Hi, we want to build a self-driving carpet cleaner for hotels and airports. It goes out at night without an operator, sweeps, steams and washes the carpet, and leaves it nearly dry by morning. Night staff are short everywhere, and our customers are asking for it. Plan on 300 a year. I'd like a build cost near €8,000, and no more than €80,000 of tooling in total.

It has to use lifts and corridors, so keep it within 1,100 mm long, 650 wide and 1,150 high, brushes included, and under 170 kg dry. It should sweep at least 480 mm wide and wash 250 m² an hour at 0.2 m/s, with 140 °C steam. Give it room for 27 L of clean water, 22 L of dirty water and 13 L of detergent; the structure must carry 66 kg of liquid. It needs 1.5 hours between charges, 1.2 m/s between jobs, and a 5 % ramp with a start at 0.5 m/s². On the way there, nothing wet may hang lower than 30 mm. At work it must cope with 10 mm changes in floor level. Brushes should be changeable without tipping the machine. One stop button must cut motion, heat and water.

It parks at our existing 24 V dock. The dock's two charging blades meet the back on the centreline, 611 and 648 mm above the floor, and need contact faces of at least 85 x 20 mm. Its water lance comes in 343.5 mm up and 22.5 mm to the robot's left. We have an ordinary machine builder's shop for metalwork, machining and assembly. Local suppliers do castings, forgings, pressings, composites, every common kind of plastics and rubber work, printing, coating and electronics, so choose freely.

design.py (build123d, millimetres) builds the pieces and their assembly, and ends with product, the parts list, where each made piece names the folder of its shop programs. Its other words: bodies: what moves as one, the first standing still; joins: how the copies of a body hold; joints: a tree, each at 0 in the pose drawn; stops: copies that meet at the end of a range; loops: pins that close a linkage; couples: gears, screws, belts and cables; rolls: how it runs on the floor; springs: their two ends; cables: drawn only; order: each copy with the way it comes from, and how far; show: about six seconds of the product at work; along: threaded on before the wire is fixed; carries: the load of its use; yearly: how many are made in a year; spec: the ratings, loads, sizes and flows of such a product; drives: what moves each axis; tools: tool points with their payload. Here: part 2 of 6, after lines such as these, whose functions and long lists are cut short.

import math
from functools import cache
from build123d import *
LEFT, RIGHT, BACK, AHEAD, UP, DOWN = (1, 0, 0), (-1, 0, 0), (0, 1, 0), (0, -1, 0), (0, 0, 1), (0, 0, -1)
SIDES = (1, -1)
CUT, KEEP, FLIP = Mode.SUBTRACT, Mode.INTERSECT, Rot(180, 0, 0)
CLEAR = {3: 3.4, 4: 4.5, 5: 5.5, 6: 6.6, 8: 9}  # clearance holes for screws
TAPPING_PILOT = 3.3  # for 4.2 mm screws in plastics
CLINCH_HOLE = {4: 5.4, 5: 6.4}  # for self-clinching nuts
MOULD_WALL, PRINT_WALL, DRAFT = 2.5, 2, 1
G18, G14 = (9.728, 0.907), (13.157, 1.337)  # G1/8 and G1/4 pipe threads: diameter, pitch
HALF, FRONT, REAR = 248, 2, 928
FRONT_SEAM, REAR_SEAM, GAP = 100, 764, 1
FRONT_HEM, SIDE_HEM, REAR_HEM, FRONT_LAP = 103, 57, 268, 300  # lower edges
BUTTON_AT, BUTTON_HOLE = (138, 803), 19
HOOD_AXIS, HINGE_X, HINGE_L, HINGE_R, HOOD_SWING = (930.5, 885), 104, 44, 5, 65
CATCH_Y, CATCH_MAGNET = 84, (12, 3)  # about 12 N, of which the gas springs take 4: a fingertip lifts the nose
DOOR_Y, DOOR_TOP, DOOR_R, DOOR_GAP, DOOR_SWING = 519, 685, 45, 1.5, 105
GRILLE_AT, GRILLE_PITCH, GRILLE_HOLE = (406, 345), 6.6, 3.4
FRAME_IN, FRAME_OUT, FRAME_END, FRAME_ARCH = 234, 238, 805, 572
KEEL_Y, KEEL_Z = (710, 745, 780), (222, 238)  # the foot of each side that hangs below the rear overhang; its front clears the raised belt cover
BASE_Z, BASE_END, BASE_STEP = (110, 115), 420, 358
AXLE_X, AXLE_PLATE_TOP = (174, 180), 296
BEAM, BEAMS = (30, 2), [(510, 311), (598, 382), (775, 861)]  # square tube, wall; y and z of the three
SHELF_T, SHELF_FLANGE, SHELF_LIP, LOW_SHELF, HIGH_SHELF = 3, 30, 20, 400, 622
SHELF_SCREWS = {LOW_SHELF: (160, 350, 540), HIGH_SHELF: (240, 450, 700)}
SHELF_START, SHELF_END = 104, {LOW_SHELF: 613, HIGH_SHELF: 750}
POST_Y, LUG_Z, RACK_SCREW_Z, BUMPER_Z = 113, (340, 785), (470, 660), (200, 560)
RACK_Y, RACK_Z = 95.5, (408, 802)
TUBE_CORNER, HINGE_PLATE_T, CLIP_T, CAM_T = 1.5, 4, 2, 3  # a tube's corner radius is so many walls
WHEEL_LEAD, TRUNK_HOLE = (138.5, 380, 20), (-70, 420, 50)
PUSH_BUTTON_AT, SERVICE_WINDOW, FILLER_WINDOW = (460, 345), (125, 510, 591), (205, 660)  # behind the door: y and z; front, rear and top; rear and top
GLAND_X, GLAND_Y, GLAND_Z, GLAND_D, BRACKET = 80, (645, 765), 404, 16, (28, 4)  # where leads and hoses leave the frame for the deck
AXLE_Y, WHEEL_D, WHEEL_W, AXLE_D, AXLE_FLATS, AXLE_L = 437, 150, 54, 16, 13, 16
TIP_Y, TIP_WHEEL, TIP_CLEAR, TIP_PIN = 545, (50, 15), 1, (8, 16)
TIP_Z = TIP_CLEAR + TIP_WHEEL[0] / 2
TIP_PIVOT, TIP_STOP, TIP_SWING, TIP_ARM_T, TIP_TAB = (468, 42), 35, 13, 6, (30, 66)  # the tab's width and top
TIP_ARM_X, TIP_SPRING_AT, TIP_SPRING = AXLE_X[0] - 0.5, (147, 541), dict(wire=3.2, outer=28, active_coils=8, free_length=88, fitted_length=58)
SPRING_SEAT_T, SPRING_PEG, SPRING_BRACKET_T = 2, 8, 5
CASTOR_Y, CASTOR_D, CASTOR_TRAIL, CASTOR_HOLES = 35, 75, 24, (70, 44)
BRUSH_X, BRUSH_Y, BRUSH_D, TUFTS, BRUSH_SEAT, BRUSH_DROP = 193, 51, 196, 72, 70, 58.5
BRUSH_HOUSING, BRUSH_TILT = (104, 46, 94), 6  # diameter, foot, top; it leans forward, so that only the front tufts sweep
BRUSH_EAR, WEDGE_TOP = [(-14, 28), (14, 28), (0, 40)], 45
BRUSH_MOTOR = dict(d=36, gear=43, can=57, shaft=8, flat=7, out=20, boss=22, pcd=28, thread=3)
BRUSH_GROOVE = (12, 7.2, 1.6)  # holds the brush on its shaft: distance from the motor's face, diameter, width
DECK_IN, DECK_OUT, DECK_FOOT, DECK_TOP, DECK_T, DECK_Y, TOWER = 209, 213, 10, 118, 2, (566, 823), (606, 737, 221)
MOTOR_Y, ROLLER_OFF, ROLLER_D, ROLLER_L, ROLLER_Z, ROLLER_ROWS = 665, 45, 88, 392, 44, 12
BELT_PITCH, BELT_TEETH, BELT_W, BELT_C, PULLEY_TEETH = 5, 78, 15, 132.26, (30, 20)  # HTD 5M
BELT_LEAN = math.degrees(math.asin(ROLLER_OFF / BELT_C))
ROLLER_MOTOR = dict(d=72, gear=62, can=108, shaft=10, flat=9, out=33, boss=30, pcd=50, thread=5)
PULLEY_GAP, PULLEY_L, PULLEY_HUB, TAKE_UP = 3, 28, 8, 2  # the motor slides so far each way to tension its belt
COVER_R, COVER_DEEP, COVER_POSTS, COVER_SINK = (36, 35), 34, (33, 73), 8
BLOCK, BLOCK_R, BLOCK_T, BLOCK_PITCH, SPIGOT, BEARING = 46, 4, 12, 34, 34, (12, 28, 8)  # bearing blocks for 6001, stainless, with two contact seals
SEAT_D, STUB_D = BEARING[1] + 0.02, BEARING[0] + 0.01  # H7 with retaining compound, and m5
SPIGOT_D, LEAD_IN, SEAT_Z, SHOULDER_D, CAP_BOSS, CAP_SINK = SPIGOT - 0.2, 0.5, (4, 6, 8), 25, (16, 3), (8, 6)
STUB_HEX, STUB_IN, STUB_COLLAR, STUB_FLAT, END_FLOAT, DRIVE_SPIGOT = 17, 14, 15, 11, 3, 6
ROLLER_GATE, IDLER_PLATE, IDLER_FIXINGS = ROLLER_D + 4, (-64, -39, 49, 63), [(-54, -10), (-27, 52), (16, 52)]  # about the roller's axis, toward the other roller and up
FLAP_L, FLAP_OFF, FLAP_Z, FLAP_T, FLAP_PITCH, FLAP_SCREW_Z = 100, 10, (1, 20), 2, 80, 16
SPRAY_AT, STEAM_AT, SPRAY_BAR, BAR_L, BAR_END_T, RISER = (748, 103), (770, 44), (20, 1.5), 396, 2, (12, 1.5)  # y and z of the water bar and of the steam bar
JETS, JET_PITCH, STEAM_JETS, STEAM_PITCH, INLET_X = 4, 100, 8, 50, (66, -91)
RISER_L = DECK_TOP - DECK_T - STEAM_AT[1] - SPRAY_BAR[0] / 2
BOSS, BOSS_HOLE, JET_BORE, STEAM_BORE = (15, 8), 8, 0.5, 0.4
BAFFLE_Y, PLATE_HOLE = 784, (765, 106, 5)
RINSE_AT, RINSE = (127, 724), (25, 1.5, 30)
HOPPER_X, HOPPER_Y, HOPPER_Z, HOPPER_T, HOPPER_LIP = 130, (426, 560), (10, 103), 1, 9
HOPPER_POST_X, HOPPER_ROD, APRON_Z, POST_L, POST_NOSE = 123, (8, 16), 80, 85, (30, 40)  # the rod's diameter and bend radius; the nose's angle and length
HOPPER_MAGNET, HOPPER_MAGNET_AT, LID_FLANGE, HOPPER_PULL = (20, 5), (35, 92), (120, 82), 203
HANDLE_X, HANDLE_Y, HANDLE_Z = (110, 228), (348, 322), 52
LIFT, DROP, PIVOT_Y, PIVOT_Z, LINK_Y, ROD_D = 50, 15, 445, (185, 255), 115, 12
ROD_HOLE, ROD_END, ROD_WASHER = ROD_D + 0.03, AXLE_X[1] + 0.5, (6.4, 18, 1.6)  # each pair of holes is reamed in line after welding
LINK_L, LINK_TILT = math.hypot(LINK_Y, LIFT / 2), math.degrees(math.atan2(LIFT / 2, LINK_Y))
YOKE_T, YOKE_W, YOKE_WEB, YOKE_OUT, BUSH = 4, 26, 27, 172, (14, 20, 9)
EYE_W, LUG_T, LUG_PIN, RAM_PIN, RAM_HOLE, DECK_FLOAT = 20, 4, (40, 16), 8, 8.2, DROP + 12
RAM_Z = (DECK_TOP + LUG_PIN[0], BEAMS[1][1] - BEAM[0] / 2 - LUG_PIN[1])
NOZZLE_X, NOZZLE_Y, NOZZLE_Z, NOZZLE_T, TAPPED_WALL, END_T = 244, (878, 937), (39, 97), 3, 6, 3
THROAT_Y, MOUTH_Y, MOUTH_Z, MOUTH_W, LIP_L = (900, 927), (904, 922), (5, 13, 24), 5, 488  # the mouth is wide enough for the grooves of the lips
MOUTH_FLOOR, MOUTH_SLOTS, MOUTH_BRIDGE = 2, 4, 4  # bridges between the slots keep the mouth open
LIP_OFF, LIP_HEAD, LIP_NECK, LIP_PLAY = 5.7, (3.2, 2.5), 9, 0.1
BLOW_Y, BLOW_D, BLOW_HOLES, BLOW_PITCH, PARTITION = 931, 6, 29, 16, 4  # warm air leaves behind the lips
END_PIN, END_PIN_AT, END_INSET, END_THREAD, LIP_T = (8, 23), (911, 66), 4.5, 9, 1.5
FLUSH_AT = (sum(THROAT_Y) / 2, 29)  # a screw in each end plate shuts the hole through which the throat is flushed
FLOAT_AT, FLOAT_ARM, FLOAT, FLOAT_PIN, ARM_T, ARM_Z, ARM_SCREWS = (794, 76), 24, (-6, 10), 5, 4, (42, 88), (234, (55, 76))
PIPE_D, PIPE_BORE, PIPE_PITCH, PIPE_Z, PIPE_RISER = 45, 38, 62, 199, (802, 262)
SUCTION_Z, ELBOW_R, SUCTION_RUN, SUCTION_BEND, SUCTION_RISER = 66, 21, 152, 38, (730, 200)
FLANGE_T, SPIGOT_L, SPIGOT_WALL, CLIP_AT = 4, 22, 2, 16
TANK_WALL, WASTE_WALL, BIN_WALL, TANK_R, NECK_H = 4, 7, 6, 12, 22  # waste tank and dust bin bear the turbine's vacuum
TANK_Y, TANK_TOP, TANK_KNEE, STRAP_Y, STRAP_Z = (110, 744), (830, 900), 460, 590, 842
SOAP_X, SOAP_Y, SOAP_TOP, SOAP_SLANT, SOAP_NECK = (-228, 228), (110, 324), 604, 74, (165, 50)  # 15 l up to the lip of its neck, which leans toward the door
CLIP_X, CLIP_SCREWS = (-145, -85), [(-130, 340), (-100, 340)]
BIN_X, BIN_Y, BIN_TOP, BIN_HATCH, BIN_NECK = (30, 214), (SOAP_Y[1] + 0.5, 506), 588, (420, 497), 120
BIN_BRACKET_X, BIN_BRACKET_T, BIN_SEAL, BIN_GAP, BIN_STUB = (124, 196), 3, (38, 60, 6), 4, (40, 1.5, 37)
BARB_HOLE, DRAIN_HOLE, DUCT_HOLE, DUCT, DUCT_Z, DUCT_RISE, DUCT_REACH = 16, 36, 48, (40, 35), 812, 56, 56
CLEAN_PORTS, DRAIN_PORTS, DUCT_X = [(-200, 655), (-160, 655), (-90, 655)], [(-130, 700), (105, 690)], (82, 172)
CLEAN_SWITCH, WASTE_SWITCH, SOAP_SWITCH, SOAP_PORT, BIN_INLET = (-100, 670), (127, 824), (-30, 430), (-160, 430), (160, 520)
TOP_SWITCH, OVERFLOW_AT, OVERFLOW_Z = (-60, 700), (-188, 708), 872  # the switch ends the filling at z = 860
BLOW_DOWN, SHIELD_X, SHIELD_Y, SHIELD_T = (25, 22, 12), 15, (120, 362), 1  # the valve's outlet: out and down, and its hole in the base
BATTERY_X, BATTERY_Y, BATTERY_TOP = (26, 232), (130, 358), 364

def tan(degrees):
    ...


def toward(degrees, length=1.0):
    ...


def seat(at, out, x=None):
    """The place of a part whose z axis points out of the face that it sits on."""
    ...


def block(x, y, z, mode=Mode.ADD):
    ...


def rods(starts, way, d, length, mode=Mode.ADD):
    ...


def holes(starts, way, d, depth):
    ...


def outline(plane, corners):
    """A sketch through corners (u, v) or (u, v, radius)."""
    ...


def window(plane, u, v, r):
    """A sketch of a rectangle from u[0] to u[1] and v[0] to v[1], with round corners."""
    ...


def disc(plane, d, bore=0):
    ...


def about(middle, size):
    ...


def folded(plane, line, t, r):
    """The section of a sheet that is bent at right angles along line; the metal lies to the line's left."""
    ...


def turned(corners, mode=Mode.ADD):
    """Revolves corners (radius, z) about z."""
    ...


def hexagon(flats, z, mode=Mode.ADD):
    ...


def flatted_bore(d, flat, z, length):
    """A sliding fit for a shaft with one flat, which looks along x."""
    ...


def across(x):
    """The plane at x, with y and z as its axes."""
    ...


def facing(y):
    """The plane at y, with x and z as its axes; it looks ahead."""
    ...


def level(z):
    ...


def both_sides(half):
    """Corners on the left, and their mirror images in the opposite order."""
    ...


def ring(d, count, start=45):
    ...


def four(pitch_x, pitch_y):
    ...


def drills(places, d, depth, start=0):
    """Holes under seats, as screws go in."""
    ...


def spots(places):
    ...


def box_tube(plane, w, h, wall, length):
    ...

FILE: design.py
def side_frame(s, windows):
    """A side of the frame, with the threads of all that is screwed to it from outside."""
    x, thick, top = min(s * FRAME_IN, s * FRAME_OUT), FRAME_OUT - FRAME_IN, BEAMS[2][1] + BEAM[0] / 2
    arch, overhang = WHEEL_D + 6, REAR_HEM + 7
    with BuildPart() as frame:
        extrude(outline(across(x), [(FRONT_SEAM, BASE_Z[1]), (BASE_STEP, BASE_Z[1]), (BASE_STEP, arch, 5), (DOOR_Y, arch, 5), (DOOR_Y, 90, 5), (FRAME_ARCH, 90, 5),
                                    (FRAME_ARCH, overhang, 60), (KEEL_Y[0], overhang, 5), (KEEL_Y[0], KEEL_Z[0], 3), (KEEL_Y[2], KEEL_Z[0], 2), (KEEL_Y[2], KEEL_Z[1]),
                                    (KEEL_Y[1], REAR_HEM), (KEEL_Y[1], overhang), (FRAME_END, overhang, 3), (FRAME_END, top, 5), (560, top), (FRONT_SEAM, 802, 3)]), thick)
        for y, z, r in windows + [((420, 490), (170, 280), 12), ((570, 626), (322, 360), 12), ((580, 775), (416, 590), 25), ((660, 775), (300, 390), 20),
                                  ((585, 765), (630, 830), 25)]:
            extrude(window(across(x), y, z, r), thick, mode=CUT)
        for places, d in ((CUPS + REAR_CUPS + SHELL_LUGS + STRUT_FEET + DOOR_HINGE_SCREWS, 4), (FRAME_SCREWS, CLEAR[5])):
            if own := [(x, p.Y, p.Z) for p in spots(places) if p.X * s > 0]:
                holes(own, LEFT, d, thick)
    return frame.part


def make_left_frame():
    """Open behind the door: for the battery below, and above for the dust bin, which slides out, and for a can's spout at the detergent tank's neck."""
    (front, rear, top), (step, high), sill = SERVICE_WINDOW, FILLER_WINDOW, LOW_SHELF - 2
    with BuildPart() as frame:
        add(side_frame(1, [((front, BASE_STEP + 5), (100, BATTERY_TOP + 4), 8), ((step + 45, 430), (640, 795), 25)]))
        extrude(outline(across(FRAME_IN), [(front, sill, 15), (rear, sill, 15), (rear, top, 15), (step, top, 10), (step, high, 15), (front, high, 15)]), FRAME_OUT - FRAME_IN, mode=CUT)
        for at, d in ((GRILLE_AT, 24), (PUSH_BUTTON_AT, BUTTON_HOLE + 0.3)):
            holes([(FRAME_OUT, *at)], RIGHT, d, FRAME_OUT - FRAME_IN)
    return frame.part


def make_right_frame():
    return side_frame(-1, [((160, 335), (140, 360), 25), ((150, 490), (420, 580), 25), ((160, 430), (640, 795), 25)])


def make_hinge_plate():
    z = BEAMS[2][1] + BEAM[0] / 2
    with BuildPart() as plate:
        extrude(window(level(z), about(0, 2 * HINGE_X + HINGE_L + 4), (BEAMS[2][0] - BEAM[0] / 2, REAR - 8), 5), HINGE_PLATE_T)
        extrude(window(level(z), about(0, 130), (805, 890), 20), HINGE_PLATE_T, mode=CUT)
        drills(HOOD_HINGE_SCREWS, CLEAR[4], HINGE_PLATE_T)
    return plate.part


def pin_lug(pin):
    """Stands on z = 0; two of them fork an eye of the lift actuator."""
    extrude(outline(across(-LUG_T / 2), [(-12, 0), (12, 0), (12, pin + 11, 10), (-12, pin + 11, 10)]), LUG_T)


@cache
def make_frame_lug():
    with BuildPart() as lug:
        pin_lug(LUG_PIN[1])
        holes([(-LUG_T / 2, 0, LUG_PIN[1])], LEFT, RAM_HOLE, LUG_T)
    return lug.part


@cache
def make_gland_bracket():
    """Reaches in from a side of the frame to a gland at the origin."""
    wide, thick = BRACKET
    with BuildPart() as bracket:
        extrude(outline(Plane.XY, [(FRAME_IN - GLAND_X, -wide / 2), (FRAME_IN - GLAND_X, wide / 2), (-wide / 2, wide / 2, 12), (-wide / 2, -wide / 2, 12)]), -thick)
        holes([(0, 0, 0)], DOWN, GLAND_D + 0.5, thick)
    return bracket.part


def shelf(top, rear_lip):
    """A shelf with its flanges down at the sides and its lips up."""
    half, under, first, last = FRAME_IN - 2 * SHELF_T - 1, top - SHELF_T, SHELF_SCREWS[top][0] - 25, SHELF_SCREWS[top][-1] + 35
    with BuildPart() as pan:
        lips = [(SHELF_START, top + SHELF_LIP), (SHELF_START, under), (SHELF_END[top], under)] + [(SHELF_END[top], top + SHELF_LIP)] * rear_lip
        extrude(folded(across(-half), lips, SHELF_T, SHELF_T), 2 * half)
        extrude(folded(facing(last), both_sides([(FRAME_IN, top - SHELF_FLANGE), (FRAME_IN, top)]), SHELF_T, SHELF_T), last - first)
        drills([place for place in FRAME_SCREWS if top - SHELF_FLANGE < place.position.Z < top], CLINCH_HOLE[5], 8)
    return pan.part


def make_low_shelf():
    with BuildPart() as pan:
        add(shelf(LOW_SHELF, rear_lip=False))
        holes([(p.X, p.Y, LOW_SHELF) for p in spots(SHELF_NUTS)], DOWN, CLINCH_HOLE[4], SHELF_T)
        holes([(*TRUNK_HOLE[:2], LOW_SHELF)], DOWN, TRUNK_HOLE[2], SHELF_T)
    return pan.part


def make_high_shelf():
    with BuildPart() as pan:
        add(shelf(HIGH_SHELF, rear_lip=True))
        holes([(*at, HIGH_SHELF) for at in CLEAN_PORTS], DOWN, BARB_HOLE + 12, SHELF_T)
        holes([(*at, HIGH_SHELF) for at in [*DRAIN_PORTS, OVERFLOW_AT]], DOWN, DRAIN_HOLE + 12, SHELF_T)
        drills(DOOR_HINGE_SCREWS[1:2], CLEAR[6], 10)  # room for the tip of a hinge's screw
    return pan.part


def make_rack():
    """The wall ahead of the tanks that carries the electronics; the hood's magnet shuts on its top flange."""
    half, back, low, high = FRAME_IN - 2 * SHELF_T - 1, RACK_Y + SHELF_T, RACK_SCREW_Z[0] - 20, RACK_SCREW_Z[1] + 20
    with BuildPart() as rack:
        extrude(window(facing(back), about(0, 2 * half), (RACK_Z[0], RACK_Z[1] - 2 * SHELF_T - 1), 5), SHELF_T)
        extrude(folded(level(low), both_sides([(-FRAME_IN, POST_Y + 11), (-FRAME_IN, RACK_Y)]), SHELF_T, SHELF_T), high - low)
        extrude(folded(across(-60), [(back, RACK_Z[0]), (back, RACK_Z[1]), (CATCH_Y - 14, RACK_Z[1])], SHELF_T, SHELF_T), 120)
        drills([place for place in FRAME_SCREWS if place.position.Y == POST_Y], CLINCH_HOLE[5], 8)
        extrude(window(facing(back), about(0, 80), (500, 750), 25), SHELF_T, mode=CUT)
        for places, d in ((RACK_UNIT_SCREWS, CLINCH_HOLE[4]), (STANDOFFS, 3)):
            holes([(p.X, RACK_Y, p.Z) for p in spots(places)], BACK, d, SHELF_T)
    return rack.part


def make_tank_strap():
    with BuildPart() as strap:
        extrude(folded(facing(STRAP_Y + 12.5), both_sides([(FRAME_IN, STRAP_Z - 12), (FRAME_IN, TANK_TOP[1] + SHELF_T)]), SHELF_T, SHELF_T), 25)
        holes([(-FRAME_IN, STRAP_Y, STRAP_Z)], LEFT, CLINCH_HOLE[5], 2 * FRAME_IN)
    return strap.part


def make_tank_clip():
    """Holds the detergent tank down, and against the shelf's lip."""
    y = SOAP_Y[1]
    with BuildPart() as clip:
        extrude(folded(across(CLIP_X[0]), [(y - 40, SOAP_TOP), (y, SOAP_TOP), (y, LOW_SHELF), (y + 26, LOW_SHELF)], CLIP_T, CLIP_T), CLIP_X[1] - CLIP_X[0])
        drills(CLIP_FIXINGS, CLEAR[4], CLIP_T)
    return clip.part


def make_bin_bracket():
    """Holds the end of the suction hose; the dust bin slides past its foam seal."""
    y, (x, z), t = BIN_Y[1] + BIN_GAP, BIN_INLET, BIN_BRACKET_T
    with BuildPart() as bracket:
        extrude(folded(across(BIN_BRACKET_X[0]), [(y, z + 35), (y, LOW_SHELF), (y + 21, LOW_SHELF)], t, t), BIN_BRACKET_X[1] - BIN_BRACKET_X[0])
        holes([(x, y, z)], BACK, BIN_STUB[0] - 2 * BIN_STUB[1], t)
        drills(BIN_FIXINGS, CLEAR[4], t)
    return bracket.part


def make_heat_shield():
    """Bright sheet between boiler and battery, with an open air gap on each side."""
    with BuildPart() as shield:
        extrude(folded(facing(SHIELD_Y[1]), [(SHIELD_X - 24, BASE_Z[1]), (SHIELD_X, BASE_Z[1]), (SHIELD_X, BATTERY_TOP)], SHIELD_T, SHIELD_T), SHIELD_Y[1] - SHIELD_Y[0])
        drills(SHIELD_SCREWS, CLEAR[4], SHIELD_T)
    return shield.part


# ---------------------------------------------------------------- wheels, castor and side brushes

@cache
def make_wheel_stator():
    """The hub motor's fixed part. Its axle has two flats and a thread M16 x 1.5; the shoulder lies on z = 0."""
    with BuildPart() as stator:
        turned([(0, -AXLE_L), (AXLE_D / 2 - 1, -AXLE_L), (AXLE_D / 2, 1 - AXLE_L), (AXLE_D / 2, 0), (0, 0)])
        block(about(0, 20), about(0, AXLE_FLATS), (-AXLE_L, 0), KEEP)
        turned([(0, 0), (14, 0), (14, 9), (52, 9), (52, WHEEL_W - 1), (0, WHEEL_W - 1)])
    return stator.part


@cache
def make_wheel_rotor():
    rim, face = WHEEL_D / 2 - 14, WHEEL_W + 4
    with BuildPart() as rotor:
        turned([(14.05, 4), (rim, 4), (rim, face), (0, face), (0, face - 4.8), (52.5, face - 4.8), (52.5, 8.8), (14.05, 8.8)])
    return rotor.part


@cache
def make_tyre():
    r = WHEEL_D / 2
    with BuildPart() as tyre:
        turned([(r - 14, 4), (r, 4, 4), (r, WHEEL_W + 4, 4), (r - 14, WHEEL_W + 4)])
    return tyre.part


@cache
def make_tip_wheel():
    (d, wide), bore, play = TIP_WHEEL, TIP_PIN[0] / 2 + 0.1, (TIP_PIN[1] - TIP_WHEEL[1]) / 2
    with BuildPart() as wheel:
        turned([(bore, play), (d / 2, play, 3), (d / 2, play + wide, 3), (bore, play + wide)])
    return wheel.part


@cache
def make_left_tip_arm():
    """Trails from its pivot; its tab bears the spring, and a screw in its slot ends its travel both ways."""
    (y, z), t, x, (front, rear), top = TIP_PIVOT, TIP_ARM_T, TIP_ARM_X, about(TIP_SPRING_AT[1], TIP_TAB[0]), TIP_TAB[1]
    with BuildPart() as arm:
        extrude(outline(across(x), [(y - 14, z - 14, 12), (TIP_Y - 25, z - 18), (TIP_Y - 12, TIP_Z - 12, 8), (rear, TIP_Z - 12, 10), (rear, top - 2 * t), (y - 14, top - 2 * t, 12)]), -t)
        extrude(folded(facing(rear), [(x, z), (x, top), (TIP_SPRING_AT[0] - 14, top)], t, t), rear - front)
        holes([(x, y, z)], RIGHT, TIP_PIN[0], t)
        holes([(x, TIP_Y, TIP_Z)], RIGHT, 6, t)
        holes([(*TIP_SPRING_AT, top)], DOWN, SPRING_PEG + 0.3, t)
        with BuildSketch(across(x)):
            with Locations(Location((y, z), -TIP_SWING / 2) * Pos(TIP_STOP, 0)):
                SlotOverall(TIP_PIN[0] + TIP_STOP * math.radians(TIP_SWING), TIP_PIN[0] + 0.5, rotation=90)
        extrude(amount=-t, mode=CUT)
    return arm.part


def make_right_tip_arm():
    return make_left_tip_arm().mirror(Plane.YZ)


@cache
def make_tip_spring():
    with BuildPart() as spring:
        extrude(disc(Plane.XY, TIP_SPRING["outer"], TIP_SPRING["outer"] - 2 * TIP_SPRING["wire"]), TIP_SPRING["fitted_length"])
    return spring.part


@cache
def make_spring_seat():
    """Its peg stands in a hole below z = 0, its spigot in the spring."""
    r, t = TIP_SPRING["outer"] / 2, SPRING_SEAT_T
    spigot = r - TIP_SPRING["wire"] - 0.3
    with BuildPart() as piece:
        turned([(0, -5), (SPRING_PEG / 2 - LEAD_IN, -5), (SPRING_PEG / 2, LEAD_IN - 5), (SPRING_PEG / 2, 0), (r, 0), (r, t), (spigot, t), (spigot, t + 3), (spigot - 3, t + 8), (0, t + 8)])
    return piece.part


def make_castor_plate():
    """Hangs from z = 0, with the swivel's upper race and king pin."""
    with BuildPart() as plate:
        extrude(window(level(0), about(0, 100), about(0, 66), 6), -6)
        turned([(0, -6), (31, -6), (31, -13, 3), (8, -13), (8, -21.2), (12, -21.2), (12, -24), (0, -24)])
        holes([(*at, 0) for at in four(*CASTOR_HOLES)], DOWN, 6, 6)
    return plate.part


def make_castor_fork():
    """The sprung fork: two cheeks, their pivot, and the spring's housing opposite the wheels."""
    z, cheek = CASTOR_D / 2 - BASE_Z[0], 24
    with BuildPart() as fork:
        turned([(8.05, -13.1), (29, -13.1), (29, -21), (8.05, -21)])
        for s in SIDES:
            face = facing(s * (cheek + 1.5) + 1.5)
            extrude(outline(face, [(-22, -18), (15, -18), (6, -46), (CASTOR_TRAIL + 16, z + 3, 10), (CASTOR_TRAIL + 2, z - 16, 10), (-14, -56), (-32, -54, 5), (-32, -30)]), 3)
            for at, d in (((CASTOR_TRAIL, z), 13), ((-8, -42), 11)):
                with BuildSketch(facing(s * (cheek + 5) + 2)):
                    with Locations(at):
                        RegularPolygon(d / 2, 6, major_radius=False)
                extrude(amount=4)
        block((-14, 10), about(0, 2 * cheek), (-21, -18))
        holes([(0, 0, -13)], DOWN, 16.1, 9)
        extrude(window(level(-58), (-50, -19), about(0, 2 * cheek), 4), 32)
        rods([(CASTOR_TRAIL, -cheek, z)], BACK, 10, 2 * cheek)
    return fork.part


def make_castor_wheels():
    r = CASTOR_D / 2
    half = [(5.03, 23.8), (11, 23.8), (11, 19), (25, 19), (25, 22), (r, 22, 6), (r, 2, 4), (14, 2)]
    with BuildPart() as wheels:
        turned(half + [(c[0], -c[1], *c[2:]) for c in half[::-1]])
    return wheels.part

def gear_motor(m):
    """The case of a planetary gear motor, behind its face at z = 0."""
    r, back = m["d"] / 2, -m["gear"] - m["can"]
    with BuildPart() as motor:
        turned([(0, -12), (m["shaft"] / 2 + 0.02, -12), (m["shaft"] / 2 + 0.02, 2), (m["boss"] / 2 - 0.02, 2), (m["boss"] / 2 - 0.02, 0), (r, 0), (r, -m["gear"]),
                (r - 1, -m["gear"] - 1), (r - 1, back, 3), (0, back)])
        holes([(*at, 0) for at in ring(m["pcd"], 4)], DOWN, m["thread"], 2 * m["thread"])
    return motor.part


def motor_shaft(m, groove=None):
    with BuildPart() as shaft:
        r = m["shaft"] / 2
        turned([(0, -11.9), (r, -11.9), (r, m["out"] - 0.5), (r - 0.5, m["out"]), (0, m["out"])])
        block((m["flat"] - r, r), about(0, 2 * r), (5, m["out"]), CUT)
        if groove:
            at, d, wide = groove
            turned([(d / 2, at - wide / 2), (r + 1, at - wide / 2), (r + 1, at + wide / 2), (d / 2, at + wide / 2)], CUT)
    return shaft.part


@cache
def make_brush_motor():
    return gear_motor(BRUSH_MOTOR)


@cache
def make_brush_shaft():
    return motor_shaft(BRUSH_MOTOR, groove=BRUSH_GROOVE)


def lean(high):
    """How far a moulded wall leans over this height."""
    return high * tan(DRAFT)


HOUSING_Z = [z - BRUSH_SEAT for z in (*BRUSH_HOUSING[1:], BASE_Z[1])]  # foot, roof, and the collar before it is cut to the base


def base_face(z):
    """A face of the base, as the leaning brush housing sees it."""
    return Plane(Rot(-BRUSH_TILT, 0, 0) * Pos(0, 0, z - BRUSH_SEAT))


@cache
def make_brush_housing():
    """Hangs under the base by three bosses inside its collar; the gear motor stands in its well on z = 0."""
    r, (foot, top, neck), t = BRUSH_HOUSING[0] / 2, HOUSING_Z, MOULD_WALL
    bore, boss = BRUSH_MOTOR["d"] / 2 + 0.2, BRUSH_MOTOR["boss"] / 2 + 0.2
    with BuildPart() as housing:
        turned([(boss, -3), (bore + t - lean(3), -3), (bore + t + lean(top - t), top - t, 1), (r - t - lean(top - t - foot), top - t, 1), (r - t, foot), (r, foot),
                (r - lean(top - foot), top, 1.5), (bore + lean(top), top, 1), (bore, 0), (boss, 0)])
        collar = outline(level(top), both_sides([(24, -24, 23), (24, 32, 6), (6, 48.5, 5)]))
        extrude(collar, neck - top, taper=DRAFT)
        extrude(offset(collar, -t, mode=Mode.PRIVATE), neck - top, taper=-DRAFT, mode=CUT)
        roots = housing.edges().filter_by_position(Axis.Z, top - 0.01, top + 0.01)
        fillet(roots.filter_by(lambda edge: bore + 2 < math.hypot(edge.position_at(0.5).X, edge.position_at(0.5).Y) < r - 2), 0.7)
        with Locations(*[(*at, top) for at in BRUSH_EAR]):
            add(revolve(outline(Plane.XZ, [(0, -0.5), (5.2, -0.5), (5.2, 0), (4.2, 0, 0.7), (4.2 - lean(neck - top), neck - top), (0, neck - top)]), Axis.Z, mode=Mode.PRIVATE))
            Cone(TAPPING_PILOT / 2 - 0.1, TAPPING_PILOT / 2 + 0.05, neck - top, align=(Align.CENTER, Align.CENTER, Align.MIN), mode=CUT)
        split(bisect_by=base_face(BASE_Z[0]), keep=Keep.BOTTOM)
        holes([(*at, 0) for at in ring(BRUSH_MOTOR["pcd"], 4)], DOWN, CLEAR[3], 3)
    return housing.part


@cache
def make_brush_wedge():
    """Lies on the base, and gives the housing's screws a square seat.."""
    with BuildPart() as wedge:
        extrude(outline(level(WEDGE_TOP), both_sides([(20, 22, 4), (20, 33, 4), (5, 47, 4)])), -10)
        split(bisect_by=base_face(BASE_Z[1]))
        holes([(*at, WEDGE_TOP) for at in BRUSH_EAR], DOWN, CLEAR[4], 10)
    return wedge.part


@cache
def make_side_brush():
    """A hub that snaps onto the motor's flatted shaft, and a cone of nylon tufts. They are drawn as the floor bends them: free, they hang 13 mm lower, so the front ones press."""
    m, disc = BRUSH_MOTOR, BRUSH_HOUSING[1] - BRUSH_SEAT
    root, tip = Vector(42, 0, disc - 2), Vector(BRUSH_D / 2 - 1, 0, -BRUSH_DROP)
    with BuildPart() as brush:
        turned([(0, disc - 6), (44, disc - 6), (47, disc - 2), (47, disc + 1), (10, disc + 1), (10, -7), (0, -7)])
        with Locations(*[Rot(0, 0, 360 * k / TUFTS) * seat(root, tip - root) for k in range(TUFTS)]):
            Cone(1.6, 2.1, (tip - root).length, align=(Align.CENTER, Align.CENTER, Align.MIN))
        flatted_bore(m["shaft"], m["flat"], -m["out"], m["out"])
        at, d, _ = BRUSH_GROOVE
        inner, outer = d / 2 + 0.05, m["shaft"] / 2 + 0.1
        turned([(inner, -at - 0.1), (outer, -at - 0.6), (outer, 0.6 - at), (inner, 0.1 - at)])  # the spring ring that snaps into the shaft's groove
    return brush.part


# ---------------------------------------------------------------- the roller deck

def deck_plate(s):
    """A side of the deck: one roller's drive under its belt cover, and the gate through which the other roller is drawn out."""
    x, thick = s * DECK_OUT, DECK_OUT - DECK_IN
    here = lambda places: [Location((x, p.position.Y, p.position.Z), (0, 90 * s, 0)) for p in places if p.position.X * s > 0]
    with BuildPart() as plate:
        extrude(outline(across(x), [(DECK_Y[0] - 13, DECK_FOOT, 3), (DECK_Y[1] - 3, DECK_FOOT, 3), (DECK_Y[1] - 3, DECK_TOP - 26), (DECK_Y[1], DECK_TOP - 26), (DECK_Y[1], DECK_TOP),
                                    (TOWER[1], DECK_TOP), (TOWER[1], TOWER[2], 10), (TOWER[0], TOWER[2], 10), (TOWER[0], DECK_TOP), (DECK_Y[0], DECK_TOP), (DECK_Y[0] - 13, 90)]), -s * thick)
        extrude(window(across(x), about(MOTOR_Y - s * ROLLER_OFF, ROLLER_GATE), (-ROLLER_GATE, ROLLER_Z + ROLLER_GATE / 2), 99), -s * thick, mode=CUT)
        extrude(window(across(x), about(MOTOR_Y - s * (ROLLER_OFF + FLAP_OFF), FLAP_PITCH + 10), (0, FLAP_SCREW_Z + 5), 4), -s * thick, mode=CUT)  # clears the tips of the flap's screws
        for places, d in ((DRIVES, SPIGOT), (IDLER_SCREWS + COVER_SCREWS + FLAP_FIXINGS[:4] + FLOAT_SCREWS, 4)):
            drills(here(places), d, thick)
        holes([(x, *PLATE_HOLE[:2])], (-s, 0, 0), PLATE_HOLE[2] + 0.5, thick)
        with BuildSketch(across(x)):
            for places, d in ((MOTORS, ROLLER_MOTOR["boss"] + 0.4), (MOTOR_SCREWS, CLEAR[5])):
                with Locations(*[(p.Y, p.Z) for p in spots(here(places))]):
                    SlotOverall(d + 2 * TAKE_UP, d, rotation=90 + s * BELT_LEAN)
        extrude(amount=-s * thick, mode=CUT)
        with Locations(*here(BLOCK_SCREWS)):
            CounterSinkHole(CLEAR[4] / 2, SUNK_HEAD[4][0] / 2, thick, 90)
        for y in (TOWER[0] + 16, TOWER[1] - 36):
            extrude(window(across(x), about(y, 5), (TOWER[2] - 22, TOWER[2] - 7), 99), -s * thick, mode=CUT)
    return plate.part


def make_left_deck_plate():
    return deck_plate(1)


def make_right_deck_plate():
    return deck_plate(-1)


@cache
def make_idler_plate():
    """Shuts a roller's gate, and comes off with its idler and flap. It stands on the side plate about the roller's axis; x runs toward the other roller."""
    (far, step, near, top), foot = IDLER_PLATE, DECK_FOOT - ROLLER_Z
    with BuildPart() as plate:
        extrude(outline(Plane.XY, [(far, foot, 3), (near, foot, 3), (near, 4, 20), (near - (top - 4) * tan(BELT_LEAN), top, 8), (step, top, 8), (step, 30), (step - 15, 9), (far, 9, 5)]), PLATE_T)
        holes([(0, 0, 0)], UP, SPIGOT, PLATE_T)
        holes([(*at, 0) for at in four(BLOCK_PITCH, BLOCK_PITCH) + [(u - FLAP_OFF, FLAP_SCREW_Z - ROLLER_Z) for u in about(0, FLAP_PITCH)]], UP, 4, PLATE_T)
        with Locations(*[(*at, PLATE_T) for at in IDLER_FIXINGS]):
            CounterSinkHole(CLEAR[4] / 2, SUNK_HEAD[4][0] / 2, PLATE_T, 90)
    return plate.part


def make_deck_hood():
    with BuildPart() as hood:
        extrude(folded(across(-DECK_IN), [(DECK_Y[1], DECK_TOP - 25), (DECK_Y[1], DECK_TOP), (DECK_Y[0], DECK_TOP), (DECK_Y[0], APRON_Z)], DECK_T, DECK_T), 2 * DECK_IN)
        holes([(p.X, p.Y, DECK_TOP) for p in spots(INLETS)], DOWN, BOSS[0] + 4, DECK_T)
        holes([(*RINSE_AT, DECK_TOP)], DOWN, RINSE[0] - 2 * RINSE[1], DECK_T)
    return hood.part


def make_rear_baffle():
    """Keeps spray and steam under the deck.."""
    with BuildPart() as baffle:
        block(about(0, 2 * DECK_IN), (0, DECK_T), (DECK_FOOT + 4, DECK_TOP - DECK_T))
    return baffle.part


def jet_bar(jets, inlet):
    """A square tube."""
    side, wall = SPRAY_BAR
    with BuildPart() as bar:
        add(box_tube(Plane.YZ, side, side, wall, BAR_L))
        holes([(p.X, 0, -side / 2) for p in spots(jets)], UP, BOSS_HOLE, wall)
        holes([(inlet, 0, side / 2)], DOWN, BOSS_HOLE, wall)
    return bar.part


def make_spray_bar():
    return jet_bar(JET_SEATS, INLET_X[1])


def make_steam_bar():
    return jet_bar(STEAM_SEATS, INLET_X[0])


@cache
def make_bar_end():
    """Welded all round to both bars on the bench."""
    land = SPRAY_BAR[0] / 2 + 3
    (front, _), (middle, rear), top, foot = about(SPRAY_AT[0], 2 * land), about(STEAM_AT[0], 2 * land), DECK_TOP - DECK_T, STEAM_AT[1] - land
    with BuildPart() as end:
        extrude(outline(across(-BAR_END_T / 2), [(front, top), (front, SPRAY_AT[1] - land, 3), (middle, SPRAY_AT[1] - land, 3), (middle, foot, 3), (rear - 1, foot, 3), (rear - 1, top)]), BAR_END_T)
    return end.part


@cache
def make_weld_socket():
    with BuildPart() as socket:
        extrude(disc(Plane.XY, BOSS[0], G18[0]), BOSS[1])
    return socket.part


@cache
def make_lift_lug():
    """Stands on the deck's front edge and carries the rear pivots of the lift.."""
    y, top, front = PIVOT_Y + LINK_Y, PIVOT_Z[1] - LIFT / 2 + 13, DECK_Y[0]
    with BuildPart() as lug:
        extrude(outline(Plane.YZ, [(y - 13, DECK_TOP - 19, 5), (front, DECK_TOP - 19), (front, DECK_TOP), (front + 24, DECK_TOP), (front + 24, DECK_TOP + 12, 10),
                                   (y + 13, top, 11), (y - 13, top, 11)]), AXLE_X[1] - AXLE_X[0])
        holes([(0, y, z - LIFT / 2) for z in PIVOT_Z], LEFT, ROD_HOLE, AXLE_X[1] - AXLE_X[0])
    return lug.part


@cache
def make_deck_lug():
    """Lifted, the deck hangs on the upper end of the slot; at work the pin stands in its middle and carries nothing."""
    r = RAM_HOLE / 2
    with BuildPart() as lug:
        pin_lug(LUG_PIN[0])
        extrude(window(across(-LUG_T / 2), (-r - 0.1, r + 0.1), (LUG_PIN[0] - DECK_FLOAT - r, LUG_PIN[0] + r), 99), LUG_T, mode=CUT)
    return lug.part


def tube_stub(d, wall, high):
    with BuildPart() as stub:
        extrude(disc(Plane.XY, d, d - 2 * wall), high)
    return stub.part


def make_rinse_stub():
    return tube_stub(*RINSE)


def make_steam_riser():
    return tube_stub(*RISER, RISER_L)


def make_rinse_cap():
    r = RINSE[0] / 2
    with BuildPart() as cap:
        turned([(0, 0), (r - 0.4, 0), (r - 0.4, -16), (r + 1.2, -16), (r + 1.2, 1.5, 1.2), (0, 1.5)])
    return cap.part


def oval(plane, grow):
    """The outline of a belt cover: an arc round each pulley, and their tangents."""
    big, small = COVER_R[0] + grow, COVER_R[1] + grow
    u, v = toward(math.degrees(math.acos((big - small) / BELT_C)))
    with BuildSketch(plane) as sketch:
        with BuildLine():
            ThreePointArc((big * u, big * v), (-big, 0), (big * u, -big * v))
            Line((big * u, -big * v), (BELT_C + small * u, -small * v))
            ThreePointArc((BELT_C + small * u, -small * v), (BELT_C + small, 0), (BELT_C + small * u, small * v))
            Line((BELT_C + small * u, small * v), (big * u, big * v))
        make_face()
    return sketch.sketch


@cache
def cover_body():
    with BuildPart() as body:
        extrude(oval(Plane.XY, 0), COVER_DEEP, dir=UP, taper=DRAFT)
        fillet(body.edges().group_by(Axis.Z)[-1], 1.5)
        with Locations(*[(x, 0, COVER_DEEP - COVER_SINK) for x in COVER_POSTS]):
            Cone(3.8, 3.8 + lean(COVER_SINK), COVER_SINK, align=(Align.CENTER, Align.CENTER, Align.MIN), mode=CUT)
    return body.part


@cache
def make_belt_cover():
    """Stands on the side plate at z = 0, about the roller's axis; x runs to the motor."""
    with BuildPart() as cover:
        extrude(oval(Plane.XY, 1), COVER_DEEP, dir=UP)
        extrude(oval(Plane.XY, -MOULD_WALL), COVER_DEEP - MOULD_WALL, dir=UP, taper=DRAFT, mode=CUT)
        fillet(cover.edges().group_by(Axis.Z)[-2], 1)
        block((-COVER_R[0], -11), about(0, 2 * COVER_R[0]), (0, FLAP_T), CUT)  # passes over the side flap
        with Locations(*[(x, 0) for x in COVER_POSTS]):
            Cone(4.3, 6, COVER_DEEP - 1, align=(Align.CENTER, Align.CENTER, Align.MIN))
            Cone(CLEAR[4] / 2 + 0.25, CLEAR[4] / 2, COVER_DEEP - COVER_SINK, align=(Align.CENTER, Align.CENTER, Align.MIN), mode=CUT)
        add(cover_body(), mode=KEEP)
    return cover.part


def bearing_block(way, spigot):
    """A square block on z = 0 with a spigot that enters its plate; way is 1 for one outside the plate."""
    extrude(window(Plane.XY, about(0, BLOCK), about(0, BLOCK), BLOCK_R), way * BLOCK_T)
    turned([(0, 0), (SPIGOT_D / 2, 0), (SPIGOT_D / 2, -way * (spigot - LEAD_IN)), (SPIGOT_D / 2 - LEAD_IN, -way * spigot), (0, -way * spigot)])


@cache
def make_drive_block():
    """Inside the side plate."""
    r, floor, top = SEAT_D / 2, SEAT_Z[0], DRIVE_SPIGOT
    with BuildPart() as housing:
        bearing_block(-1, top)
        turned([(0, -BLOCK_T), (r + LEAD_IN, -BLOCK_T), (r, LEAD_IN - BLOCK_T), (r, floor), (SHOULDER_D / 2, floor), (SHOULDER_D / 2, top), (0, top)], CUT)
        holes([(*at, 0) for at in four(BLOCK_PITCH, BLOCK_PITCH)], DOWN, 4, BLOCK_T)
    return housing.part


@cache
def make_idler_cap():
    """On the idler plate, with its bearing and stub."""
    r, (_, floor, relief) = SEAT_D / 2, SEAT_Z
    with BuildPart() as cap:
        bearing_block(1, PLATE_T)
        rods([(0, 0, BLOCK_T)], UP, *CAP_BOSS)
        turned([(0, -PLATE_T), (r + LEAD_IN, -PLATE_T), (r, LEAD_IN - PLATE_T), (r, floor), (SHOULDER_D / 2, floor), (SHOULDER_D / 2, relief), (0, relief)], CUT)
        with Locations(*[(*at, BLOCK_T) for at in four(BLOCK_PITCH, BLOCK_PITCH)]):
            CounterBoreHole(CLEAR[4] / 2, CAP_SINK[0] / 2, CAP_SINK[1], BLOCK_T)
    return cap.part


PLATE_T, STUB_START, STUB_RAMP = DECK_OUT - DECK_IN, ROLLER_L / 2 - STUB_IN - DECK_OUT, 2
DRIVE_STUB = (STUB_START, SEAT_Z[0] - PLATE_T - 2 * BEARING[2], PULLEY_GAP + PULLEY_L)  # tip, collar and end
IDLER_STUB = (STUB_START - PLATE_T + END_FLOAT, SEAT_Z[1] - BEARING[2], SEAT_Z[1])  # its tip leaves the roller room to grow
STUB_FLAT_L = PULLEY_L + 0.5


def stub(tip, collar, end):
    """From hexagon bar. z = 0 lies in its plate's outer face; the collar ends where the bearing begins."""
    r, corner = STUB_D / 2, STUB_HEX / 2 + 1.5
    with BuildPart() as shaft:
        turned([(0, tip), (corner - STUB_RAMP, tip), (corner, tip + STUB_RAMP), (corner, collar - 1), (STUB_COLLAR / 2, collar - 1),
                (STUB_COLLAR / 2, collar), (r, collar), (r, end - LEAD_IN), (r - LEAD_IN, end), (0, end)])
        hexagon(STUB_HEX, (tip, end), KEEP)
    return shaft.part


@cache
def make_drive_stub():
    end = DRIVE_STUB[2]
    with BuildPart() as shaft:
        add(stub(*DRIVE_STUB))
        block((STUB_FLAT - BEARING[0] / 2, BEARING[0]), about(0, BEARING[0]), (end - STUB_FLAT_L, end), CUT)
    return shaft.part


@cache
def make_idler_stub():
    return stub(*IDLER_STUB)


@cache
def make_roller():
    """A tufted roller with a hexagon socket in each end.."""
    with BuildPart() as roller:
        with BuildSketch(level(-ROLLER_L / 2)):
            with PolarLocations(ROLLER_D / 4, ROLLER_ROWS):
                Rectangle(ROLLER_D / 2, 7)
            Circle(ROLLER_D / 2, mode=KEEP)
            Circle(25)
        extrude(amount=ROLLER_L)
        for s in SIDES:
            hexagon(STUB_HEX + 0.1, (s * ROLLER_L / 2, s * (ROLLER_L / 2 - STUB_IN - 0.2)), CUT)
    return roller.part


@cache
def make_roller_motor():
    return gear_motor(ROLLER_MOTOR)


@cache
def make_roller_shaft():
    return motor_shaft(ROLLER_MOTOR)


PITCH_R = [teeth * BELT_PITCH / math.tau for teeth in PULLEY_TEETH]
BELT_SLANT = math.asin((PITCH_R[0] - PITCH_R[1]) / BELT_C)
BELT_RUN = BELT_C * math.cos(BELT_SLANT)
# Each pulley stands with a groove on a tooth of the belt.
PULLEY_TURN = [90 - math.degrees(BELT_SLANT - BELT_PITCH / 2 / PITCH_R[0]), 90 - math.degrees(BELT_SLANT + (BELT_PITCH / 2 - BELT_RUN) % BELT_PITCH / PITCH_R[1])]


def on_belt(s, h):
    """The point that lies s along the belt, clockwise from the top of the roller's pulley, and h outside the pitch line."""
    (big, small), a = PITCH_R, BELT_SLANT
    wrap = small * (math.pi - 2 * a)
    if s < BELT_RUN:
        return (big + h) * math.sin(a) + s * math.cos(a), (big + h) * math.cos(a) - s * math.sin(a)
    if s < BELT_RUN + wrap:
        x, y = toward(90 - math.degrees(a + (s - BELT_RUN) / small), small + h)
        return BELT_C + x, y
    if s < 2 * BELT_RUN + wrap:
        x, y = on_belt(2 * BELT_RUN + wrap - s - 1e-9, h)
        return x, -y
    return toward(math.degrees(a - (s - 2 * BELT_RUN - wrap) / big) - 90, big + h)


@cache
def make_belt():
    half = [(1.8, 0), (1.44, 0.97), (0.6, 1.94)]  # of an HTD 5M tooth: along the belt, depth
    tooth = [(-u, depth) for u, depth in half] + half[::-1]
    with BuildPart() as belt:
        with BuildSketch():
            with BuildLine():
                (big, small), (u, v) = [r + 1.17 for r in PITCH_R], toward(90 - math.degrees(BELT_SLANT))
                ThreePointArc((big * u, big * v), (-big, 0), (big * u, -big * v))
                Line((big * u, -big * v), (BELT_C + small * u, -small * v))
                ThreePointArc((BELT_C + small * u, -small * v), (BELT_C + small, 0), (BELT_C + small * u, small * v))
                Line((BELT_C + small * u, small * v), (big * u, big * v))
            make_face()
            Polygon(*[on_belt((k + 0.5) * BELT_PITCH + u, -0.57 - depth) for k in range(BELT_TEETH) for u, depth in tooth][::-1], align=None, mode=CUT)
        extrude(amount=BELT_W / 2, both=True)
    return belt.part


def pulley(teeth, hub, bore, flat, screw, flanged):
    """An HTD 5M pulley on z = 0. The flat in its bore takes the torque; the set screw in its hub only keeps it on."""
    r, face = teeth * BELT_PITCH / math.tau - 0.57, PULLEY_L - PULLEY_HUB
    with BuildPart() as wheel:
        with BuildSketch():
            Circle(r)
            with PolarLocations(r, teeth):
                SlotOverall(4.3, 3.15, mode=CUT)
        extrude(amount=face)
        if flanged:
            rods([(0, 0, 0), (0, 0, face - 1.5)], UP, 2 * r + 5, 1.5)
        rods([(0, 0, face)], UP, hub, PULLEY_HUB)
        flatted_bore(bore, flat, 0, PULLEY_L)
        holes([(0, 0, PULLEY_L - PULLEY_HUB / 2)], LEFT, screw, hub)
    return wheel.part


@cache
def make_roller_pulley():
    """It has no flanges, so the belt slides onto it from the side."""
    return pulley(PULLEY_TEETH[0], 33, BEARING[0], STUB_FLAT, 5, flanged=False)


@cache
def make_motor_pulley():
    return pulley(PULLEY_TEETH[1], 23, ROLLER_MOTOR["shaft"], ROLLER_MOTOR["flat"], 4, flanged=True)


@cache
def make_side_flap():
    with BuildPart() as flap:
        block(about(0, FLAP_T), about(0, FLAP_L), FLAP_Z)
        holes([(-FLAP_T / 2, y, FLAP_SCREW_Z) for y in about(0, FLAP_PITCH)], LEFT, 4.2, FLAP_T)
    return flap.part


def make_hopper():
    """The tray for coarse debris, which the front roller throws forward over its lip. Its handle draws it forward off two posts, and out under the open door's side.."""
    t, half = HOPPER_T, HOPPER_X - 2 * HOPPER_T - 0.5
    low, high = HOPPER_Z[0], HOPPER_Z[1] - t
    with BuildPart() as tray:
        extrude(folded(across(-half), [(HOPPER_Y[0], high), (HOPPER_Y[0], low), (HOPPER_Y[1], low), (HOPPER_Y[1], low + HOPPER_LIP)], t, t), 2 * half)
        extrude(folded(facing(HOPPER_Y[1] - 2.5 * t), both_sides([(-HOPPER_X, high), (-HOPPER_X, low)]), t, t), HOPPER_Y[1] - HOPPER_Y[0] - 5 * t)
    return tray.part


def make_hopper_lid():
    """Rides on the posts."""
    (wide, foot), top, rear, t = LID_FLANGE, HOPPER_Z[1], DECK_Y[0] - HOPPER_MAGNET[1], HOPPER_T
    with BuildPart() as lid:
        extrude(window(level(top), about(0, 2 * HOPPER_X), (HOPPER_Y[0], rear - 3 * t), 1), -t)
        extrude(folded(across(-wide / 2), [(rear, foot), (rear, top), (HOPPER_Y[0], top)], t, t), wide)
    return lid.part


POST_WAY = [(0, 0, 0), (0, 0, POST_L), (toward(*POST_NOSE)[1], 0, POST_L + toward(*POST_NOSE)[0])]
HANDLE_WAY = [(HANDLE_X[k], y, HANDLE_Z) for k, y in ((0, HOPPER_Y[0]), (0, HANDLE_Y[0]), (1, HANDLE_Y[0]), (1, HANDLE_Y[1]))]


def bent_rod(corners):
    with BuildPart() as rod:
        with BuildLine() as line:
            FilletPolyline(*corners, radius=HOPPER_ROD[1])
        sweep(disc(Plane(corners[0], z_dir=Vector(corners[1]) - Vector(corners[0])), HOPPER_ROD[0]), line.wire())
    return rod.part


@cache
def make_hopper_post():
    """A rail, welded to the deck's apron at z = 0. Its nose leans down and inward: it centres the hopper and lifts it off the floor as it is pushed home.."""
    return bent_rod(POST_WAY)


def make_hopper_handle():
    """Reaches round the left wheel to the door.."""
    return bent_rod(HANDLE_WAY)


def hose(corners, radius, d, bore):
    """A preformed hose in the middle plane, through corners (y, z)."""
    points = [Vector(0, *c) for c in corners]
    with BuildPart() as tube:
        with BuildLine() as line:
            FilletPolyline(*points, radius=radius)
        sweep(disc(Plane(points[0], x_dir=LEFT, z_dir=points[1] - points[0]), d, bore), line.wire())
    return tube.part


ELBOW_END = (NOZZLE_Y[0] - FLANGE_T - ELBOW_R, SUCTION_Z + ELBOW_R)


def make_air_hose():
    y = sum(NOZZLE_Y) / 2
    return hose([(y, NOZZLE_Z[1] + FLANGE_T), (y, PIPE_Z), (PIPE_RISER[0], PIPE_Z), PIPE_RISER], PIPE_D, PIPE_D, PIPE_BORE)


def make_suction_hose():
    y, z = ELBOW_END
    return hose([(y, z + FLANGE_T), (y, SUCTION_RUN), (SUCTION_RISER[0], SUCTION_RUN), SUCTION_RISER], SUCTION_BEND, PIPE_D, PIPE_BORE)


def pipe_flange():
    extrude(window(Plane.XY, about(0, PIPE_PITCH + 14), about(0, PIPE_BORE + 8), 14), FLANGE_T)
    holes([(0, 0, 0)], UP, PIPE_BORE - 2 * SPIGOT_WALL, FLANGE_T)
    holes([(s * PIPE_PITCH / 2, 0, 0) for s in SIDES], UP, CLEAR[4], FLANGE_T)


def pipe_stub():
    """On z = 0, a little larger than its hose's bore."""
    r, bore, top = PIPE_BORE / 2 + 0.4, PIPE_BORE / 2 - SPIGOT_WALL, FLANGE_T + SPIGOT_L
    return revolve(outline(Plane.XZ, [(bore, 0), (r, 0), (r, top - 3), (r - 1, top), (bore, top)]), Axis.Z, mode=Mode.PRIVATE)


def make_air_spigot():
    with BuildPart() as piece:
        pipe_flange()
        add(pipe_stub())
    return piece.part


def make_suction_spigot():
    """A flange on z = 0, and an elbow that turns toward y.."""
    with BuildPart() as piece:
        pipe_flange()
        revolve(disc(level(FLANGE_T), PIPE_BORE + 0.8, PIPE_BORE - 2 * SPIGOT_WALL), Axis((0, ELBOW_R, FLANGE_T), LEFT), -90)
        add(pipe_stub().moved(seat((0, ELBOW_R, FLANGE_T + ELBOW_R), BACK)))
    return piece.part


@cache
def make_hose_clip(d):
    """A worm-drive clip, drawn tight, as it sits on a spigot."""
    r, middle = d / 2 - 0.3, CLIP_AT
    with BuildPart() as clip:
        turned([(r, middle - 4.5), (r + 0.7, middle - 4.5), (r + 0.7, middle + 4.5), (r, middle + 4.5)])
        block(about(0, 14), (-r - 9, -r - 0.4), about(middle, 11))
        rods([(0, -r - 5, middle)], LEFT, 7, 15)
    return clip.part


# ---------------------------------------------------------------- the suction nozzle

NOZZLE_OUTSIDE = [(MOUTH_Y[1], MOUTH_Z[0]), (MOUTH_Y[1], MOUTH_Z[1]), (THROAT_Y[1], MOUTH_Z[2]), (THROAT_Y[1], NOZZLE_Z[0]), (NOZZLE_Y[1], NOZZLE_Z[0], 1), (NOZZLE_Y[1], NOZZLE_Z[1], 1),
                  (NOZZLE_Y[0], NOZZLE_Z[1], 1), (NOZZLE_Y[0], NOZZLE_Z[0], 1), (THROAT_Y[0], NOZZLE_Z[0]), (THROAT_Y[0], MOUTH_Z[2]), (MOUTH_Y[0], MOUTH_Z[1]), (MOUTH_Y[0], MOUTH_Z[0])]
LIP_Y = about(sum(MOUTH_Y) / 2, 2 * LIP_OFF)


def lip_section(y, foot, play):
    """A blade with a T head."""
    blade, head, top = LIP_T / 2 + play, LIP_HEAD[0] / 2 + play, LIP_NECK + LIP_HEAD[1] + play
    return [(y + u, z) for u, z in both_sides([(-blade, foot), (-blade, LIP_NECK), (-head, LIP_NECK), (-head, top)])]


NOZZLE_SECTION = NOZZLE_OUTSIDE + [corner for y in LIP_Y for corner in lip_section(y, MOUTH_Z[0], LIP_PLAY)]
END_SCREW_AT = [(y, z) for y in (NOZZLE_Y[0] + END_INSET, NOZZLE_Y[1] - END_INSET) for z in (NOZZLE_Z[0] + END_INSET, NOZZLE_Z[1] - END_INSET)]


def nozzle_hollows():
    """A box with a screw boss in each corner and a slanted partition: suction lies in front, over a throat that narrows to the slot, and warm air behind."""
    (front, back), (low, high), t, boss, slot = NOZZLE_Y, NOZZLE_Z, NOZZLE_T, 2 * END_INSET, about(sum(MOUTH_Y) / 2, MOUTH_W)
    floor, throat = MOUTH_Z[0] + MOUTH_FLOOR, (THROAT_Y[0] + t, THROAT_Y[1] - t)
    suction = [(slot[0], floor), (slot[0], MOUTH_Z[1] + 1), (throat[0], MOUTH_Z[2] + 1), (throat[0], low + t), (front + boss, low + t), (front + boss, low + boss), (front + TAPPED_WALL, low + boss),
               (front + TAPPED_WALL, high - boss - 1), (throat[1], low + t), (throat[1], MOUTH_Z[2] + 1), (slot[1], MOUTH_Z[1] + 1), (slot[1], floor)]
    air = [(front + boss, high - boss), (front + boss, high - TAPPED_WALL), (back - boss, high - TAPPED_WALL), (back - boss, high - boss), (back - t, high - boss), (back - t, low + boss),
           (throat[1] - PARTITION / 2, low + boss)]
    return [suction, air]


MOUTH_PITCH = 2 * NOZZLE_X / MOUTH_SLOTS
MOUTH_X = [about((k + 0.5) * MOUTH_PITCH - NOZZLE_X, MOUTH_PITCH - MOUTH_BRIDGE) for k in range(MOUTH_SLOTS)]
BLOW_AT = [((k - (BLOW_HOLES - 1) / 2) * BLOW_PITCH, BLOW_Y, NOZZLE_Z[0]) for k in range(BLOW_HOLES)]


def make_nozzle():
    y, top = sum(NOZZLE_Y) / 2, NOZZLE_Z[1]
    with BuildPart() as nozzle:
        extrude(outline(across(-NOZZLE_X), NOZZLE_SECTION), 2 * NOZZLE_X)
        for hollow in nozzle_hollows():
            extrude(outline(across(-NOZZLE_X), hollow), 2 * NOZZLE_X, mode=CUT)
        holes(BLOW_AT, UP, BLOW_D, 2 * END_INSET)
        holes([(0, NOZZLE_Y[0], SUCTION_Z)], BACK, PIPE_BORE - 2 * SPIGOT_WALL, TAPPED_WALL)
        for x in MOUTH_X:
            extrude(window(level(MOUTH_Z[0]), x, about(sum(MOUTH_Y) / 2, MOUTH_W), 99), MOUTH_FLOOR, mode=CUT)
        holes([(0, y, top)], DOWN, PIPE_BORE - 2 * SPIGOT_WALL, TAPPED_WALL)
        holes([(s * PIPE_PITCH / 2, y, top) for s in SIDES], DOWN, 4, TAPPED_WALL)
        drills(ARM_FIXINGS + ELBOW_SCREWS, 4, ARM_T + TAPPED_WALL)
        drills(END_SCREWS, 3, END_T + END_THREAD)
        drills(END_SCREWS, 2.5, END_T + END_THREAD + 1)
    return nozzle.part


def end_plate(s):
    with BuildPart() as plate:
        extrude(outline(across(s * NOZZLE_X), NOZZLE_OUTSIDE), s * END_T)
        with Locations(*[place for place in END_SCREWS if place.position.X * s > 0]):
            CounterSinkHole(CLEAR[3] / 2, SUNK_HEAD[3][0] / 2, END_T, 90)
        for at, d in ((END_PIN_AT, CLEAR[4]), (FLUSH_AT, 3)):
            holes([(s * NOZZLE_X, *at)], (s, 0, 0), d, END_T)
    return plate.part


def make_left_end_plate():
    return end_plate(1)


def make_right_end_plate():
    return end_plate(-1)


PIN_THREAD = 10


@cache
def make_end_pin():
    """Guards the nozzle's end; screwed on from inside."""
    r, long = END_PIN[0] / 2, END_PIN[1]
    with BuildPart() as pin:
        turned([(2, 0), (r, 0), (r, long - LEAD_IN), (r - LEAD_IN, long), (1.65, long), (1.65, PIN_THREAD), (2, PIN_THREAD)])
    return pin.part


@cache
def make_lip():
    """An extruded profile; it slides into its groove from the end, and the end plates keep it there."""
    with BuildPart() as lip:
        extrude(outline(across(-LIP_L / 2), lip_section(0, 0, 0)), LIP_L)
    return lip.part

@cache
def make_left_arm():
    """Pivots on its upper screw; the lower one runs in a slot, so that the nozzle lies on the pile by its weight and follows it 12 mm down and 20 mm up."""
    x, (y, z) = DECK_OUT + 0.5, FLOAT_AT
    with BuildPart() as arm:
        extrude(folded(level(ARM_Z[0]), [(NOZZLE_X, NOZZLE_Y[0]), (x, NOZZLE_Y[0]), (x, y - 12)], ARM_T, 4), ARM_Z[1] - ARM_Z[0])
        holes([(x, y, z)], LEFT, FLOAT_PIN, ARM_T)
        with BuildSketch(across(x)):
            with Locations(Location((y, z), -sum(FLOAT) / 2) * Pos(0, -FLOAT_ARM)):
                SlotOverall(FLOAT_PIN + FLOAT_ARM * math.radians(FLOAT[1] - FLOAT[0]), FLOAT_PIN + 0.5)
        extrude(amount=ARM_T, mode=CUT)
        drills(ARM_FIXINGS[:2], CLEAR[4], ARM_T)
    return arm.part


def make_right_arm():
    return make_left_arm().mirror(Plane.YZ)


# ---------------------------------------------------------------- the deck's lift

@cache
def make_yoke():
    """Both links of one level in one U, so that the deck cannot tilt sideways; the front pivot is the x axis."""
    with BuildPart() as yoke:
        extrude(folded(level(-YOKE_W / 2), both_sides([(-YOKE_OUT, LINK_L + YOKE_W / 2), (-YOKE_OUT, -YOKE_WEB)]), YOKE_T, YOKE_T), YOKE_W)
        fillet(yoke.edges().filter_by(Axis.X).group_by(Axis.Y)[-1], YOKE_W / 2 - 1)
        holes([(-YOKE_OUT, y, 0) for y in (0, LINK_L)], LEFT, BUSH[0], 2 * YOKE_OUT)
    return yoke.part


ROD_THREAD, ROD_DRILL = 17, 21


@cache
def make_pivot_rod():
    r, end = ROD_D / 2, ROD_END
    with BuildPart() as rod:
        turned([(0, -end), (r - LEAD_IN, -end), (r, LEAD_IN - end), (r, end - LEAD_IN), (r - LEAD_IN, end), (0, end)])
        for s in SIDES:
            holes([(0, 0, s * end)], (0, 0, -s), 6, ROD_THREAD)
            holes([(0, 0, s * end)], (0, 0, -s), 5, ROD_DRILL)
    return rod.part


@cache
def make_rod_washer():
    with BuildPart() as washer:
        extrude(disc(Plane.XY, ROD_WASHER[1], ROD_WASHER[0]), ROD_WASHER[2])
    return washer.part


@cache
def make_bush():
    with BuildPart() as bush:
        turned([(ROD_D / 2 + 0.03, 1), (BUSH[1] / 2, 1), (BUSH[1] / 2, 0), (BUSH[0] / 2, 0), (BUSH[0] / 2, 1 - BUSH[2]), (ROD_D / 2 + 0.03, 1 - BUSH[2])])
    return bush.part


def ram_eye(z, way):
    rods([(-EYE_W / 2, 0, z)], LEFT, EYE_W, EYE_W)
    block(about(0, EYE_W), about(0, EYE_W), (z, z + way * 15))
    holes([(-EYE_W / 2, 0, z)], LEFT, RAM_PIN + 0.05, EYE_W)


PISTON_Z = (-98, -92)


def make_ram_case():
    """A self-locking screw actuator; it hangs from its pin at the origin, with the motor behind."""
    with BuildPart() as case:
        ram_eye(0, -1)
        extrude(window(level(-14), about(0, 44), (-22, 60), 99), -30)
        rods([(0, 38, -44)], DOWN, 38, 58)
        rods([(0, 0, -44)], DOWN, 33, 82)
        turned([(0, -126), (10.05, -126), (10.05, PISTON_Z[0] - DROP), (13.05, PISTON_Z[0] - DROP), (13.05, PISTON_Z[1] + LIFT), (0, PISTON_Z[1] + LIFT)], CUT)
    return case.part


def make_ram_rod():
    pin = RAM_Z[0] - RAM_Z[1]
    with BuildPart() as rod:
        turned([(0, PISTON_Z[1]), (13, PISTON_Z[1]), (13, PISTON_Z[0]), (10, PISTON_Z[0]), (10, pin + 14), (0, pin + 14)])
        ram_eye(pin, 1)
    return rod.part


# ---------------------------------------------------------------- tanks, boiler and air

def tank_profile(corners, wall):
    with BuildSketch() as profile:
        add(outline(Plane.XY, [(*c, TANK_R + 4) for c in corners]))
        if wall:
            offset(amount=-wall)
    return profile.sketch


def vessel(plane, corners, length, wall):
    """A moulded tank as a solid, or the room inside it."""
    with BuildPart() as body:
        extrude(plane.offset(wall) * tank_profile(corners, wall), length - 2 * wall)
        ends = body.edges().group_by(Axis(plane.origin, plane.z_dir))
        fillet(ends[0] + ends[-1], TANK_R - wall)
    return body.part
